Server rooms and exchanges often have a raised floor: tiles on short posts above a concrete slab. A loaded 19-inch cabinet is too heavy for the tiles, so installers need a height-adjustable plinth that stands on the slab and carries the cabinet at floor level. One installer carries it in, sets it to the floor height found on site, and levels it with hand tools. Fine levelling must also be possible with the cabinet in place. The cut tiles at front and rear must rest on the plinth, and cables rise through it.

The cabinet is 600 mm wide and 800 mm deep, and cabinets stand side by side. The space is dry and indoors, with cooling air under the floor. This is a mid-priced product: cost matters, but not ahead of the load.

The maker is a general sheet-metal firm with cutting, punching, folding, welding, machining and coating, and suppliers of fasteners, castings, mouldings and turned parts.

| Need | Target or limit |
|---|---|
| Finished floor above slab | any height from 240 to 350 mm |
| Slab unevenness between supports | up to 10 mm |
| Static cabinet load | 1,000 kg; lasting set at a fixing under 0.2 mm |
| One castor on a tile's edge at the plinth | 2.45 kN; lasting sag under 1 mm |
| Cabinet fixings | four M8 cage nuts in 12.3 mm square holes, 477 x 736 mm apart |
| Floor tiles | 600 mm, 30 to 40 mm thick, level with the cabinet's base |
| Width in a row | inside the cabinet's 600 mm |
| Clear cable opening | at least 400 x 600 mm |
| Mass | 13 kg at most |
| Earthing | M6 lead; 0.1 ohm at most between steel parts |
| Volume | 1,500 a year |

---

**What the floor and the cabinet ask**

1. **Loads.** 1,000 kg on four fixings is 9,810 / 4 = 2.45 kN each. A castor rolling over the edge tile puts the same force on a tile support. The first load goes down the legs, while the second tries to peel the support off the frame.

2. **Open frame.** A deck plate would spread the load but close the cable opening. I use four corner legs joined by rails near the top. The frame is 550 mm wide and 800 mm deep over the upper legs. The widest points are the height bolts' heads at 569 mm, so neighbouring plinths do not touch at a 600 mm pitch.

**Covering 110 mm of floor height**

3. **Coarse steps plus a short screw.** Screws alone could do it, but an M16 stud of 2 mm pitch needs 55 turns a leg to cross 110 mm and stands tall and slender at the top. Frames of fixed height would mean one for every floor. I choose telescopic legs with seven positions 25 mm apart, and an M8 foot for the rest.

4. **Heights.** With the feet in, the seats stand at 215.5 to 365.5 mm. The foot keeps its full nut thread for about 36 mm of outward travel, more than one step, so there is no gap in the range.

5. **Nested angles.** Each leg is two angles, the lower wrapped round the upper. The corners guide each other, and one M6 bolt through each face fixes the step. At the top step the lap is 30 mm. If friction slips, each bolt bears on the lower leg with 2,450 / 2 / (6 x 3) = 68 MPa. Slipping could also drop a seat by up to 1 mm in the 7 mm holes, against the 0.2 mm allowed, so the legs must be pressed together on to their bolts before tightening.

6. **Passing the rails.** The rail bolts' heads stand in the lower leg's way when it is pushed up. Its top is cut back by 19 mm on each face to pass the outer heads. The corner bolts lie on the hole column: for the two lowest steps they come out and go back through both legs. At least 5.2 mm of thread then stays engaged.

**Getting 2.45 kN into a folded seat**

7. **Two walls, no weld.** The seat is folded from the upper leg's front face. As a plain cantilever it would fail: the hole is 26 mm from the end of the bend, so 2,450 x 26 / (66.5 x 3² / 6) = 640 MPa. I therefore let the seat reach over the end of the side face, 0.2 mm clear, so that it beds there under load. The lower leg's sole works the same way.

8. **Sheet.** Legs and ledges are 3 mm S350GD+Z275, a structural galvanised sheet; the parts list enters it as DX51D, the shop's nearest, which must be corrected before release. The rails are galvanised DX51D: 3 mm for cross rails, 2 mm for side rails.

**Levelling with the cabinet on**

9. **Foot.** A bought M8 x 60 levelling foot runs in a hexagon rivet nut in the sole. A 4 mm key turns it from above, inside the open leg. At rated load I estimate 2,450 N x 3.6 mm x 0.23 = 2.0 N m in the thread and 2,450 x 4.7 x 0.2 = 2.3 N m under the collar, or about 60 N on a 70 mm key. A thin lock nut under the sole holds the setting. With the foot in, 6 mm stays free there for the nut and its spanner.

**Holding the cut tiles**

10. **Ledges.** A folded ledge, 392 mm long with a 38 mm shelf, hangs on two bolts at front and rear. Fixed ledges would suit one tile thickness only. Upright slots let it move. For a 40 mm tile it hangs on the slots' upper ends; for a 30 mm tile it is pushed 5.5 mm sideways and hangs in a branch of each slot. The legs stand 404 mm apart, which leaves 0.5 mm at the end of that push. Between these two heights only bolt friction would hold the ledge, and under a 35 mm tile it could sink 5 mm. For such tiles the ledge therefore hangs as for a 40 mm one, and aluminium strips on its shelf make up the rest. Each ledge gets a set 385 mm long and 30 mm wide, in thicknesses of 1, 2, 2 and 4 mm, which add up to any whole millimetre from 1 to 9. Thin double-sided tape holds them. The two sets weigh 2 x 385 x 30 x 9 mm³ x 2.7 g/cm³ = 0.6 kg, and are packed only for floors that need them; the model that follows leaves them out.

11. **Cross rails.** A castor at mid-shelf acts 19 mm from the rail, and the rail's flat web supports the ledge down to 13 mm below the bolts. With the castor midway between the bolts, each pulls 2,450 x 19 / 13 / 2 = 1.8 kN on the web; in line with one bolt, it puts up to 3.6 kN on that one. That is why the cross rails are 3 mm and the side rails, which carry no ledge, are 2 mm.

12. **Rail corners.** The rails are channels, 48 x 24 mm, open inward. All four lie at one height, so their flanges are mitred and meet with a 0.7 mm gap. Two bolts at each end resist racking.

**Making 1,500 a year**

- **Sheet parts:** turret-punched and folded on the press brake. The volume does not pay for dies of this size. Punching asks for holes no smaller than the sheet's thickness; folding asks for holes clear of the bends, one inside radius per thickness, and a square relief where a leg's two bends meet.
- **No welding:** it would burn off the zinc and need a jig.
- **Bought:** 28 serrated M6 x 12 flange bolts, 28 M6 clinch nuts, and four each of the feet, rivet nuts and lock nuts. One bolt size means one 10 mm spanner for the frame.

**Order of assembly**

1. Press the clinch nuts into rails and upper legs.
2. Set the rivet nuts in the soles from below. Run a lock nut on to each foot and screw the foot in.
3. Bolt two upper legs to each cross rail.
4. Join these end frames with the side rails, equalise the diagonals and tighten.
5. Nest the lower legs, all at one step, put in their bolts, press the legs together on to them and tighten.
6. Bolt on the ledges.

**Check against the brief**

- **Floor height 240 to 350 mm:** met; 215.5 to 390.5 mm with 25 mm of foot travel.
- **Slab uneven by 10 mm:** met; each leg has its own step and foot, and its 215.5 to 390.5 mm take in the 230 to 360 mm needed.
- **1,000 kg, set under 0.2 mm:** not met; the seats lack their supports, and I expect one to fold if two diagonal feet take the load. The set is to be tested with the supports in.
- **Castor, 2.45 kN:** not met; to be tested after the changes named here, also in line with one bolt. The ledge's web will yield locally at its slots, so it needs a stiffer section there, to be sized before the test. A 600 mm tile also overhangs the ledge by 104 mm at each end, where a castor can tip it; supports for its corners have to be worked out.
- **Cabinet fixings:** met; 12.3 mm holes at 477 x 736 mm.
- **Tiles 30 to 40 mm:** met; the ledge always hangs on its bolts, and between 30 and 40 mm the packing strips bring the tile level to about half a millimetre.
- **Width in a row:** met, 569 mm.
- **Cable opening:** met, 496 x 672 mm between side rails and seats.
- **Mass:** about 11.9 kg so far: 10.9 kg of sheet, 0.4 kg of bought parts and, where the tiles need them, 0.6 kg of packing strips. To be checked with the seat supports, slab brackets, stiffer ledges, tile-corner supports and any frame braces.
- **Earthing:** the left rail has the hole for the M6 lead. The resistance is to be tested; the serrated bolt flanges are there to bite through to the steel.
- **Levelling under load:** not met until the seats have their supports, since turning a foot can leave the load on two diagonal ones. It is then to be tested; the key force above is an estimate.
- **Dry room, cooling air:** zinc suits the dry room, but electroplated fasteners and feet can grow zinc whiskers, which the air carries into the servers; another coating has to be chosen.
- **Volume:** 1,500 x 14 = 21,000 sheet parts a year suit punching and folding; the maker's free capacity is to be confirmed.
- **Cost:** not costed.

**Trade-offs and what must change**

- All four feet must be brought to bear. On two diagonal feet a seat sees 4.9 kN, and I expect it to fold. Each seat needs a support under its free inner edge, sized and, with the sole, tested for 4.9 kN. How it takes hold of the leg has to be worked out: there are only 23 mm between the rails and the seat, and the cage nut needs part of them. The model that follows has neither these supports nor the slab brackets below; both hold up its release, and share the 1.1 kg left for mass with the stiffer ledges, the tile-corner supports and any frame braces.
- There are no slab anchors. Without tiles round it, a 100 kg cabinet tips at about 111.3 x 9.81 x 0.28 / 1.97 = 155 N pushed 1.6 m above the seats. Slab brackets for the lower legs' free holes must come with every plinth and be anchored before the cabinet goes on; they and their anchors have to be worked out so that the feet can still be levelled.
- The rail joints rely on friction against sway. I estimate slip at about 600 N of side load, after which the frame racks by the play in its 7 mm holes. The corners need a brace or close-fitting holes, sized for a side load still to be asked of the buyer.

design.py (build123d, millimetres) builds the pieces and their assembly, and ends with product, the parts list, where each made piece names the folder of its shop programs.

FILE: design.py
"""Height-adjustable plinth that carries a 600 x 800 cabinet through a raised floor."""
from math import cos, radians, sin

from build123d import *


WIDTH, DEPTH = 550, 800  # over the upper legs
SEAM = 0.5  # between folded edges
TIP = 2  # chamfer on the free corners of seats, soles and ledges

# Legs. Every bend has an inside radius of one thickness.
LEG_T = 3  # set by the rated load on the seat
LEG_SHEET = "S350GD+Z275"
LEG_FRONT, LEG_SIDE = 73, 64  # faces of the upper leg; the lower leg wraps round it
UPPER_L = 190
LOWER_L = 190
STEP, HOLES = 25, 7
COLUMN = 22.5  # from the upper leg's corner to its holes
END = 15  # from a leg's open end to its first hole
EDGE = 9  # from a leg's free edge to the outer frame bolt
NECK_W, NECK_L = 19, 64  # cut from the lower leg's top, to pass the outer frame bolts
CHAMFER = 5
RELIEF = 2 * LEG_T + SEAM  # square relief where a leg's two bends meet
BED = 0.2  # the seat or sole lies over the end of the side face, and beds on it under load
SEAT_HOLE = 12.3  # the square hole that an M8 cage nut takes

# Rails and tile ledges
RAIL_T, RAIL_H, RAIL_FLANGE = 2, 48, 24
CROSS_T = LEG_T  # front and rear rails: set by the pull of the ledge bolts on their webs
RAIL_INSET, CROSS_INSET = (LEG_T + 2 * t + SEAM for t in (RAIL_T, CROSS_T))  # from the upper leg's corner to a rail's end
TIE_PITCH, EARTH_Z = 46, -5
TIE_SLOT, TIE_Z = 11, 10.5
LEDGE_T, LEDGE_H = LEG_T, 40  # set by a castor of the loaded cabinet on the tile
LEDGE_W, LEDGE_BOLTS = 38, 364
LEDGE_L = 392
THIN_TILE, THICK_TILE = 30, 40  # floor tiles that the ledges hold level with the seats
SLOT_L, SLOT_TOP = 24, 4 * LEDGE_T
HOOK_L, HOOK_AT, HOOK_RISE = 13, 5.5, 30  # for a thin tile the ledge hangs in a branch of each slot

# DIN 6921 M6 flange bolts in M6 self-clinching nuts, whose shanks suit their sheet
BOLT_D, BOLT_L, BOLT_PITCH, BOLT_HOLE = 6, 12, 1, 7
BOLT_AF, BOLT_HEAD, BOLT_FLANGE_D, BOLT_FLANGE = 10, 6.6, 14.2, 1.1
CLINCH_D, CLINCH_H = 11, 4
CLINCH_HOLE, RAIL_SHANK, LEG_SHANK = 8.75, 1.4, 2.2

# Feet: a bought M8 levelling foot in a hexagon rivet nut, locked from below by an ISO 4035 nut
FOOT_D, FOOT_L, FOOT_PITCH = 8, 60, 1.25
KEY_AF, KEY_DEPTH = 4, 5  # socket in the stud's tip for an ISO 2936 key
PAD_D, PAD_TOP_D, PAD_H, PAD_RIM, PAD_ROUND = 35, 18, 8, 2.5, 1.5
PAD_FLOOR, COLLAR_D, COLLAR_H, SWIVEL = 3, 14, 3, 0.1  # the stud's collar turns in the pad with this play
LOCK_AF, LOCK_H, SPANNER_ROOM = 13, 4, 6
BUSH_D, BUSH_H, BULGE_D, BULGE_H = 10.9, 11, 15, 2.5  # the rivet nut as set, above the sole
BUSH_AF, BUSH_FLANGE_D, BUSH_FLANGE = 11, 16, 1.5  # in the sole and under it
FOOT_X = 16  # from the lower leg's side face
FOOT_Y = 4 * LEG_T + BUSH_AF / 2  # from its front face: the hole stays two thicknesses from the bend

# Heights above the slab
Z_SOLE = PAD_H + SPANNER_ROOM + BUSH_FLANGE
Z_LAP = Z_SOLE + LOWER_L - END
Z_SEAT = Z_LAP - END + UPPER_L
Z_RAIL = Z_LAP + (HOLES - 2) * STEP
Z_LEDGE_BOLT = Z_SEAT - THICK_TILE - SLOT_TOP - BOLT_D / 2
LEDGE_TRAVEL = SLOT_L - BOLT_HOLE
Z_LEDGE = Z_SEAT - THICK_TILE + LEDGE_TRAVEL  # at its highest

# Lengths and holes of the rails, from their middles
CROSS_L, SIDE_L = WIDTH - 2 * CROSS_INSET, DEPTH - 2 * RAIL_INSET
CROSS_NUTS = [(WIDTH / 2 - COLUMN, 0), (WIDTH / 2 - LEG_FRONT + EDGE, 0), (LEDGE_BOLTS / 2, Z_LEDGE_BOLT - Z_RAIL)]
SIDE_NUTS = [(DEPTH / 2 - COLUMN, 0), (DEPTH / 2 - LEG_SIDE + EDGE, 0)]
TIE_SLOTS, EARTH_HOLE = [(s * TIE_PITCH / 2, TIE_Z) for s in (-1, 1)], (TIE_PITCH / 2, EARTH_Z)

# The ledge's slots and their branches, from the middle of its top: x, z, length, angle
HOOK_WAY = Vector(-cos(radians(HOOK_RISE)), sin(radians(HOOK_RISE)))
HOOK = Vector(-HOOK_AT, THIN_TILE - THICK_TILE - SLOT_TOP - BOLT_HOLE / 2) - HOOK_WAY * (HOOK_L - BOLT_HOLE) / 2
LEDGE_SLOTS = [slot for x in (-LEDGE_BOLTS / 2, LEDGE_BOLTS / 2)
               for slot in ((x, -SLOT_TOP - SLOT_L / 2, SLOT_L, 90), (x + HOOK.X, HOOK.Y, HOOK_L, 180 - HOOK_RISE))]

UP, DOWN = (Align.CENTER, Align.CENTER, Align.MIN), (Align.CENTER, Align.CENTER, Align.MAX)
OVER = Rot(180, 0, 0)


def angle_section(a, b, t):
    """A strip folded once, with its outer corner at the origin."""
    with BuildSketch() as section:
        Polygon((0, 0), (a, 0), (a, t), (t, t), (t, b), (0, b), align=None)
        fillet(section.vertices().sort_by_distance((t, t))[0], t)
        fillet(section.vertices().sort_by_distance((0, 0))[0], 2 * t)
    return section.sketch


def leg_body(front, side, length):
    """An angle that rises from a plate folded off its front face."""
    with BuildPart() as leg:
        with BuildSketch(Plane.XY.offset(RELIEF)):
            add(angle_section(front, side, LEG_T))
        extrude(amount=length - RELIEF)
        with BuildSketch(Plane.YZ.offset(RELIEF)):
            add(angle_section(side, RELIEF, LEG_T))
        extrude(amount=front - RELIEF)
        chamfer(leg.edges().filter_by(Axis.Z).sort_by_distance((front, side, 0))[0], TIP)
        # The plate reaches over the side face, which ends just clear of it
        with Locations((SEAM, RELIEF, 0)):
            Box(RELIEF, side - RELIEF, LEG_T, align=Align.MIN)
        with Locations((0, RELIEF, LEG_T + BED)):
            Box(LEG_T, side - RELIEF, RELIEF, align=Align.MIN)
    return leg.part


def upper_holes(face):
    """Holes in one face of the upper leg: from the corner, from the seat, diameter. The first step, at the open end, takes a nut."""
    column = [(COLUMN, UPPER_L - END - i * STEP, BOLT_HOLE if i else CLINCH_HOLE) for i in range(HOLES)]
    return column + [(face - EDGE, Z_SEAT - Z_RAIL, BOLT_HOLE)]


def lower_holes():
    """Holes in either face of the lower leg: from the corner, from the sole, diameter."""
    return [(COLUMN + LEG_T, LOWER_L - END - i * STEP, BOLT_HOLE) for i in range(HOLES)]


def make_upper_leg_rh():
    """Lies seat down, with its outer corner on the z axis."""
    with BuildPart() as leg:
        add(leg_body(LEG_FRONT, LEG_SIDE, UPPER_L))
        ends = leg.edges().group_by(Axis.Z)[-1]
        chamfer([ends.sort_by(Axis.X)[-1], ends.sort_by(Axis.Y)[-1]], CHAMFER)
        for plane, face in ((Plane.XZ, LEG_FRONT), (Plane.YZ, LEG_SIDE)):
            with BuildSketch(plane):
                for along, z, d in upper_holes(face):
                    with Locations((along, z)):
                        Circle(d / 2)
            extrude(amount=LEG_T, both=True, mode=Mode.SUBTRACT)
        with Locations((LEG_FRONT / 2, LEG_SIDE / 2)):
            Box(SEAT_HOLE, SEAT_HOLE, LEG_T, align=UP, mode=Mode.SUBTRACT)
    return leg.part


def make_upper_leg_lh():
    return mirror(make_upper_leg_rh(), Plane.YZ)


def make_lower_leg_lh():
    front, side = LEG_FRONT + LEG_T, LEG_SIDE + LEG_T
    with BuildPart() as leg:
        add(leg_body(front, side, LOWER_L))
        for plane, face in ((Plane.XZ, front), (Plane.YZ, side)):
            with BuildSketch(plane):
                # The neck, with a chamfer at its top and at its shoulder
                with Locations((face - NECK_W, LOWER_L - NECK_L)):
                    Rectangle(NECK_W, NECK_L, align=Align.MIN)
                with Locations((face - NECK_W, LOWER_L), (face, LOWER_L - NECK_L)):
                    RegularPolygon(CHAMFER, 4)
                for along, z, d in lower_holes():
                    with Locations((along, z)):
                        Circle(d / 2)
            extrude(amount=LEG_T, both=True, mode=Mode.SUBTRACT)
        with BuildSketch():
            with Locations((FOOT_X, FOOT_Y)):
                RegularPolygon(BUSH_AF / 2, 6, major_radius=False)
        extrude(amount=LEG_T, mode=Mode.SUBTRACT)
    return leg.part


def make_lower_leg_rh():
    return mirror(make_lower_leg_lh(), Plane.YZ)


def mitre(t):
    """A rail's flange is mitred from its edge to its bend."""
    return RAIL_FLANGE - 2 * t


def rail_body(length, t, nuts):
    """A channel along x, open toward +y, with mitred flanges and holes for its nuts."""
    with BuildPart() as rail:
        with BuildSketch(Plane.YZ):
            with Locations((0, -RAIL_H / 2)):
                add(angle_section(RAIL_FLANGE, RAIL_H / 2, t))
            mirror(about=Plane.XZ)
        extrude(amount=length / 2, both=True)
        with BuildSketch():
            with Locations((-length / 2, RAIL_FLANGE), (length / 2, RAIL_FLANGE)):
                RegularPolygon(mitre(t), 4)
        extrude(amount=RAIL_H, both=True, mode=Mode.SUBTRACT)
        with BuildSketch(Plane.XZ):
            with Locations([(s * x, z) for x, z in nuts for s in (-1, 1)]):
                Circle(CLINCH_HOLE / 2)
        extrude(amount=-t, mode=Mode.SUBTRACT)
    return rail.part


def make_cross_rail():
    return rail_body(CROSS_L, CROSS_T, CROSS_NUTS)


def make_right_rail():
    return rail_body(SIDE_L, RAIL_T, SIDE_NUTS)


def make_left_rail():
    """The side rail with a hole for the bonding lead and two slots for its tie."""
    with BuildPart() as rail:
        add(rail_body(SIDE_L, RAIL_T, SIDE_NUTS))
        with BuildSketch(Plane.XZ):
            with Locations(TIE_SLOTS):
                SlotOverall(TIE_SLOT, BOLT_HOLE, rotation=90)
            with Locations(EARTH_HOLE):
                Circle(BOLT_HOLE / 2)
        extrude(amount=-RAIL_T, mode=Mode.SUBTRACT)
    return rail.part


def make_tile_ledge():
    """The slotted web hangs from z = 0, and the ledge points to -y."""
    with BuildPart() as ledge:
        with BuildSketch(Plane.YZ):
            add(angle_section(LEDGE_W, LEDGE_H, LEDGE_T), rotation=180)
        extrude(amount=LEDGE_L / 2, both=True)
        chamfer(ledge.edges().filter_by(Axis.Z).group_by(Axis.Y)[0], TIP)
        with BuildSketch(Plane.XZ):
            for x, z, length, angle in LEDGE_SLOTS:
                with Locations((x, z)):
                    SlotOverall(length, BOLT_HOLE, rotation=angle)
        extrude(amount=LEDGE_T, mode=Mode.SUBTRACT)
    return ledge.part


def hexagon(af, height):
    """A bolt's head or a nut's blank, with its corners chamfered."""
    rim, drop = 0.6 * af, 0.08 * af
    with BuildPart() as part:
        with BuildSketch(Plane.XZ):
            Polygon((0, 0), (af / 2, 0), (rim, drop), (rim, height - drop), (af / 2, height), (0, height), align=None)
        revolve(axis=Axis.Z)
        with BuildSketch():
            RegularPolygon(af / 2, 6, major_radius=False)
        extrude(amount=height, mode=Mode.INTERSECT)
    return part.part


def make_foot_screw():
    """The levelling foot's stud stands on its collar, and is turned by a key in its tip."""
    with BuildPart() as screw:
        Cylinder(COLLAR_D / 2, COLLAR_H, align=UP)
        Cylinder(FOOT_D / 2, COLLAR_H + FOOT_L, align=UP)
        chamfer(screw.edges().sort_by(Axis.Z)[-1], 0.6 * FOOT_PITCH)
        with BuildSketch(Plane.XY.offset(COLLAR_H + FOOT_L)):
            RegularPolygon(KEY_AF / 2, 6, major_radius=False)
        extrude(amount=-KEY_DEPTH, mode=Mode.SUBTRACT)
    return screw.part


def make_foot_pad():
    """The levelling foot's base, which stands still on the slab while the stud turns in it."""
    with BuildPart() as pad:
        with BuildSketch(Plane.XZ) as outline:
            Polygon((0, 0), (PAD_D / 2, 0), (PAD_D / 2, PAD_RIM), (PAD_TOP_D / 2, PAD_H), (0, PAD_H), align=None)
            fillet(outline.vertices().group_by(Axis.Y)[1], PAD_ROUND)
        revolve(axis=Axis.Z)
        with Locations((0, 0, PAD_FLOOR)):
            Cylinder(COLLAR_D / 2 + SWIVEL, COLLAR_H + SWIVEL, align=UP, mode=Mode.SUBTRACT)
            Cylinder(FOOT_D / 2 + SWIVEL, PAD_H, align=UP, mode=Mode.SUBTRACT)
    return pad.part


def make_foot_bush():
    """A rivet nut as set: the sole lies on its flange at z = 0, and under its bulge."""
    with BuildPart() as bush:
        with Locations((0, 0, LEG_T)):
            Cylinder(BULGE_D / 2, BULGE_H, align=UP)
        fillet(bush.edges().filter_by(GeomType.CIRCLE), BULGE_H / 3)
        Cylinder(BUSH_FLANGE_D / 2, BUSH_FLANGE, align=DOWN)
        Cylinder(BUSH_D / 2, LEG_T + BUSH_H, align=UP)
        with BuildSketch():
            RegularPolygon(BUSH_AF / 2, 6, major_radius=False)
        extrude(amount=LEG_T)
        Hole(FOOT_D / 2)
    return bush.part


def make_flange_bolt():
    with BuildPart() as bolt:
        add(hexagon(BOLT_AF, BOLT_HEAD))
        Cylinder(BOLT_FLANGE_D / 2, BOLT_FLANGE, align=UP)
        with Locations((0, 0, BOLT_FLANGE)):
            Cone(BOLT_FLANGE_D / 2, BOLT_AF / 3, 1.5 * BOLT_FLANGE, align=UP)
        Cylinder(BOLT_D / 2, BOLT_L, align=DOWN)
        chamfer(bolt.edges().sort_by(Axis.Z)[0], 0.6 * BOLT_PITCH)
    return bolt.part


def make_clinch_nut(shank):
    with BuildPart() as nut:
        Cylinder(CLINCH_D / 2, CLINCH_H, align=UP)
        Cylinder(CLINCH_HOLE / 2, shank, align=DOWN)
        Hole(BOLT_D / 2)
    return nut.part


def make_lock_nut():
    with BuildPart() as nut:
        add(hexagon(LOCK_AF, LOCK_H))
        Hole(FOOT_D / 2)
    return nut.part


def on_front(sx, sy, along, z):
    """A place on an upper leg's front or rear face, with z pointing out."""
    return Plane((sx * (WIDTH / 2 - along), sy * DEPTH / 2, z), x_dir=(1, 0, 0), z_dir=(0, sy, 0)).location


def on_side(sx, sy, along, z):
    """The same on its side face."""
    return Plane((sx * WIDTH / 2, sy * (DEPTH / 2 - along), z), x_dir=(0, 1, 0), z_dir=(sx, 0, 0)).location


def at_corner(sx, sy, inset, z):
    return Pos(sx * (WIDTH / 2 - inset), sy * (DEPTH / 2 - inset), z) * Rot(0, 0, 180 if sy > 0 else 0)


if __name__ == "__main__":
    corners = [(-1, -1), (1, 1), (1, -1), (-1, 1)]  # two left-hand legs, then two right-hand
    laps = [face(*c, COLUMN, Z_LAP) for c in corners for face in (on_front, on_side)]
    inner = [face(*c, COLUMN, Z_RAIL) for c in corners for face in (on_front, on_side)]
    outer = [face(*c, w - EDGE, Z_RAIL) for c in corners for face, w in ((on_front, LEG_FRONT), (on_side, LEG_SIDE))]
    slots = [on_front(*c, (WIDTH - LEDGE_BOLTS) / 2, Z_LEDGE_BOLT) for c in corners]
    side_nuts, cross_nuts = (inner + outer)[1::2], (inner + outer)[::2] + slots
    feet = [Pos(-sx * FOOT_X, -sy * FOOT_Y) * at_corner(sx, sy, -LEG_T, 0) for sx, sy in corners]
    front, rear = Pos(0, LEG_T - DEPTH / 2), Rot(0, 0, 180) * Pos(0, LEG_T - DEPTH / 2)

    upper_lh, upper_rh, lower_lh, lower_rh = make_upper_leg_lh(), make_upper_leg_rh(), make_lower_leg_lh(), make_lower_leg_rh()
    cross_rail, ledge, pad, screw = make_cross_rail(), make_tile_ledge(), make_foot_pad(), make_foot_screw()
    bolt, leg_nut, rail_nut = make_flange_bolt(), make_clinch_nut(LEG_SHANK), make_clinch_nut(RAIL_SHANK)
    bush, lock_nut = make_foot_bush(), make_lock_nut()

    assembly = Compound(children=[
        *[at_corner(*c, 0, Z_SEAT) * Rot(0, 180, 0) * upper_lh for c in corners[:2]],  # Upper leg LH
        *[at_corner(*c, 0, Z_SEAT) * Rot(0, 180, 0) * upper_rh for c in corners[2:]],  # Upper leg RH
        *[at_corner(*c, -LEG_T, Z_SOLE) * lower_lh for c in corners[:2]],  # Lower leg LH
        *[at_corner(*c, -LEG_T, Z_SOLE) * lower_rh for c in corners[2:]],  # Lower leg RH
        *[end * Pos(0, 0, Z_RAIL) * cross_rail for end in (front, rear)],  # Cross rail
        Pos(LEG_T - WIDTH / 2, 0, Z_RAIL) * Rot(0, 0, -90) * make_left_rail(),  # Left rail-1
        Pos(WIDTH / 2 - LEG_T, 0, Z_RAIL) * Rot(0, 0, 90) * make_right_rail(),  # Right rail-1
        front * Pos(0, 0, Z_LEDGE) * ledge,  # Tile ledge-1
        rear * Pos(0, 0, Z_LEDGE - LEDGE_TRAVEL) * ledge,  # Tile ledge-2
        *[p * Pos(0, 0, LEG_T) * bolt for p in laps],  # Height bolt
        *[p * bolt for p in inner],  # Corner bolt
        *[p * bolt for p in outer],  # Frame bolt
        *[p * Pos(0, 0, LEDGE_T - LEG_T) * bolt for p in slots],  # Ledge bolt
        *[p * Pos(0, 0, -LEG_T) * OVER * leg_nut for p in laps],  # Leg nut
        *[p * Pos(0, 0, -LEG_T - RAIL_T) * OVER * rail_nut for p in side_nuts],  # Rail nut
        *[p * Pos(0, 0, -LEG_T - CROSS_T) * OVER * leg_nut for p in cross_nuts],  # Cross rail nut
        *[p * Pos(0, 0, Z_SOLE) * bush for p in feet],  # Foot bush
        *[p * Pos(0, 0, Z_SOLE - BUSH_FLANGE - LOCK_H) * lock_nut for p in feet],  # Lock nut
        *[p * Pos(0, 0, PAD_FLOOR) * screw for p in feet],  # Foot screw
        *[p * pad for p in feet],  # Foot pad
    ])

    # Leg n has the bolts and nuts 2n - 1 in its front face and 2n in its side face
    legs = range(1, 5)
    uppers = {n: f"Upper leg {hand}" for n, hand in zip(legs, ("LH-1", "LH-2", "RH-1", "RH-2"))}
    lowers = {n: name.replace("Upper", "Lower") for n, name in uppers.items()}
    side_rails = ["Right rail-1" if sx > 0 else "Left rail-1" for sx, sy in corners]
    cross_rails = ["Cross rail-2" if sy > 0 else "Cross rail-1" for sx, sy in corners]
    rail_nuts = [("Rail nut", side_nuts, 2 * side_rails), ("Cross rail nut", cross_nuts, 3 * cross_rails)]

    # Motion. A leg slides once its height bolts, and for the two lowest steps its corner bolts, are out.
    bolt_out, foot_out, one_step, slack = 360 * 15, 360 * 52, 360 * STEP / FOOT_PITCH, -360
    leg_stop = LOWER_L - 2 * END - 2 * LEG_T
    bodies, joints = {"frame": []}, []

    def moves(name, copies, kind, on, place, travel, **more):
        bodies[name] = copies
        joints.append({"name": name, "type": kind, "on": on, "moves": name, "at": place.position, "axis": Plane(place).z_dir,
                       **({"range": travel} if travel else {}), **more})

    for k, (lap, corner) in enumerate(zip(laps, inner), 1):
        moves(f"height bolt {k}", [f"Height bolt-{k}"], "screw", "frame", lap, [0, bolt_out], pitch=BOLT_PITCH, comes_out=True)
        moves(f"corner bolt {k}", [f"Corner bolt-{k}"], "screw", "frame", corner, [0, bolt_out], pitch=BOLT_PITCH, comes_out=True)
    for n, foot in zip(legs, feet):
        # The unbolted leg is held and guided by hand; at each step its two height bolts pin and clamp both angles
        moves(f"leg {n}", [lowers[n], f"Foot bush-{n}"], "slide", "frame", foot, [-2 * END, leg_stop], comes_out=True, lifted=True,
              after={f"{kind} bolt {k}": bolt_out for kind in ("height", "corner") for k in (2 * n - 1, 2 * n)}, holds_by="hand")
        # The lock nut is slackened, the key turns the stud in its pad, and the nut is run up to the bush's flange again
        moves(f"foot {n}", [f"Foot screw-{n}"], "screw", f"leg {n}", foot * OVER, [0, foot_out], pitch=FOOT_PITCH,
              comes_out=True, lifted=True, after={f"lock {n}": slack}, holds_by=[f"Lock nut-{n}", f"Foot bush-{n}"])
        moves(f"lock {n}", [f"Lock nut-{n}"], "screw", f"foot {n}", foot, [slack, one_step], pitch=FOOT_PITCH, after={f"foot {n}": one_step}, lifted=True)
        moves(f"pad {n}", [f"Foot pad-{n}"], "hinge", f"foot {n}", foot, None)
    # A ledge hangs on its two bolts, at the slots' ends for a thick tile or in their branches for a thin one; for tiles between, it hangs as for a thick one, with packing strips on its shelf.
    for n, end, travel in ((1, front, [-LEDGE_TRAVEL, 0]), (2, rear, [0, LEDGE_TRAVEL])):
        moves(f"ledge {n}", [f"Tile ledge-{n}"], "slide", "frame", end * Pos(0, 0, Z_RAIL), travel, holds_by=[f"Ledge bolt-{n}", f"Tile ledge-{n}"])

    # Assembly: nuts first, then two end frames, the side rails between them, the lower legs and the ledges
    def put(name, way, travel=100):
        return {"put": [name], "from": way, "travel": travel}

    def fit(name, places, numbers, side=1):
        """Bolts come from outside, and nuts (side -1) from inside."""
        return [put(f"{name}-{k}", Plane(places[k - 1]).z_dir * side, 30) for k in numbers]

    def group(name, first, *steps):
        return {"group": name, "steps": [{"put": [first]}, *steps]}

    def frame_bolts(numbers):
        return fit("Corner bolt", inner, numbers) + fit("Frame bolt", outer, numbers)

    order = [group(rail, rail, *fit(nut, places, [k for k, r in enumerate(rails, 1) if r == rail], -1))
             for nut, places, rails in rail_nuts for rail in sorted(set(rails))]
    for n in legs:
        order += [group(f"upper {n}", uppers[n], *fit("Leg nut", laps, (2 * n - 1, 2 * n), -1)),
                  {"group": f"foot {n}", "steps": [{"put": [f"Foot screw-{n}", f"Foot pad-{n}"]}, put(f"Lock nut-{n}", [0, 0, 1])]},
                  group(f"lower {n}", lowers[n], put(f"Foot bush-{n}", [0, 0, -1]), put(f"@foot {n}", [0, 0, -1]))]
    for name, rail, pair in (("front", "@Cross rail-1", (1, 3)), ("rear", "@Cross rail-2", (2, 4))):
        order += [group(name, rail, *[put(f"@upper {n}", [*corners[n - 1], 0]) for n in pair], *frame_bolts([2 * n - 1 for n in pair]))]
    order += [{"put": ["@front"]}, put("@Left rail-1", [0, 1, 0]), put("@Right rail-1", [0, 1, 0]), *frame_bolts((2, 6)),
              put("@rear", [0, 1, 0]), *frame_bolts((4, 8))]
    for n in legs:
        order += [put(f"@lower {n}", [*corners[n - 1], 0]), *fit("Height bolt", laps, (2 * n - 1, 2 * n))]
    order += [put("Tile ledge-1", [0, -1, 0]), put("Tile ledge-2", [0, 1, 0]), *fit("Ledge bolt", slots, legs)]

    def threaded(name, grams, male, d, pitch, start, end):
        return {"bought": f"{name}, zinc plated", "material": "steel", "finish": "zinc steel", "grams": grams,
                "threads": [{"male": male, "d": d, "pitch": pitch, "from": [0, 0, start], "to": [0, 0, end]}]}

    flange_bolt = threaded("serrated flange bolt DIN 6921 M6x12 8.8", 6, True, BOLT_D, BOLT_PITCH, 0, -BOLT_L)
    stud = threaded("levelling foot M8x60 with hexagon socket and turning base 35, 8 kN", 24, True, FOOT_D, FOOT_PITCH, PAD_H - PAD_FLOOR, COLLAR_H + FOOT_L)
    sheet_pieces = ("Upper leg LH", "Upper leg RH", "Lower leg LH", "Lower leg RH", "Cross rail", "Left rail", "Right rail", "Tile ledge")

    product = {
        "name": "Height-adjustable cabinet plinth for a raised floor",
        "yearly": 1500,
        "pieces": {
            **{name: {"folder": name.lower().replace(" ", "_"), "material": "galvanised steel DX51D", "finish": "zinc steel"} for name in sheet_pieces},
            **{name: flange_bolt for name in ("Height bolt", "Corner bolt", "Frame bolt", "Ledge bolt")},
            **{name: threaded("self-clinching nut S-M6-2", 3, False, BOLT_D, BOLT_PITCH, CLINCH_H, -LEG_SHANK) for name in ("Leg nut", "Cross rail nut")},
            "Rail nut": threaded("self-clinching nut S-M6-1", 3, False, BOLT_D, BOLT_PITCH, CLINCH_H, -RAIL_SHANK),
            "Foot bush": {**threaded("hexagon rivet nut M8, flat head, grip 1 to 3.5", 7, False, FOOT_D, FOOT_PITCH, LEG_T + BULGE_H, LEG_T + BUSH_H), "set": True},
            "Lock nut": {"bought": "ISO4035 M8"},
            "Foot screw": stud,
            "Foot pad": {"bought": stud["bought"], "material": "PA6-GF30", "finish": "black plastic", "grams": 6}},
        "bodies": bodies,
        # The rail and leg nuts are clinched: the sheet flows into an undercut in their shanks, with no interference
        "joins": [*[[f"{nut}-{k}", rail, "press"] for nut, _, rails in rail_nuts for k, rail in enumerate(rails, 1)],
                  *[[f"Leg nut-{k}", uppers[n], "press"] for n in legs for k in (2 * n - 1, 2 * n)],
                  *[[f"Foot bush-{n}", lowers[n], "stake"] for n in legs]],
        "joints": joints,
        "stops": [{"joint": f"leg {n}", "at": leg_stop, "between": [lowers[n], uppers[n]]} for n in legs],
        "order": order,
        # The cabinet on the seats, each of which bears on its fold and on the side face's end; one of its castors on a ledge's tile
        "carries": [{"on": list(uppers.values()), "newtons": 9810}, *[{"on": [f"Tile ledge-{n}"], "newtons": 2450} for n in (1, 2)]],
        "show": [{"move": {f"height bolt {k}": bolt_out for k in range(1, 9)}, "seconds": 1},
                 {"move": {f"leg {n}": 4 * STEP for n in legs}, "seconds": 1.3},
                 {"move": {f"height bolt {k}": 0 for k in range(1, 9)}, "seconds": 1},
                 {"move": {f"lock {n}": slack for n in legs}, "seconds": 0.3},
                 {"move": {f"foot {n}": one_step for n in legs}, "seconds": 1.2},
                 {"move": {f"lock {n}": one_step for n in legs}, "seconds": 0.8},
                 {"move": {"ledge 1": -LEDGE_TRAVEL}, "seconds": 0.8}],
        "spec": {"rated_kg": 1000, "size": [570, 870, 365], "grams": 11300,
                 "mates": [],
                 # It is lifted out only once the cabinet is unbolted and off it, and the tiles on its ledges are up
                 "swap": {"pull": [0, 0, 1], "grip": "Left rail-1", "tools": True}},
    }
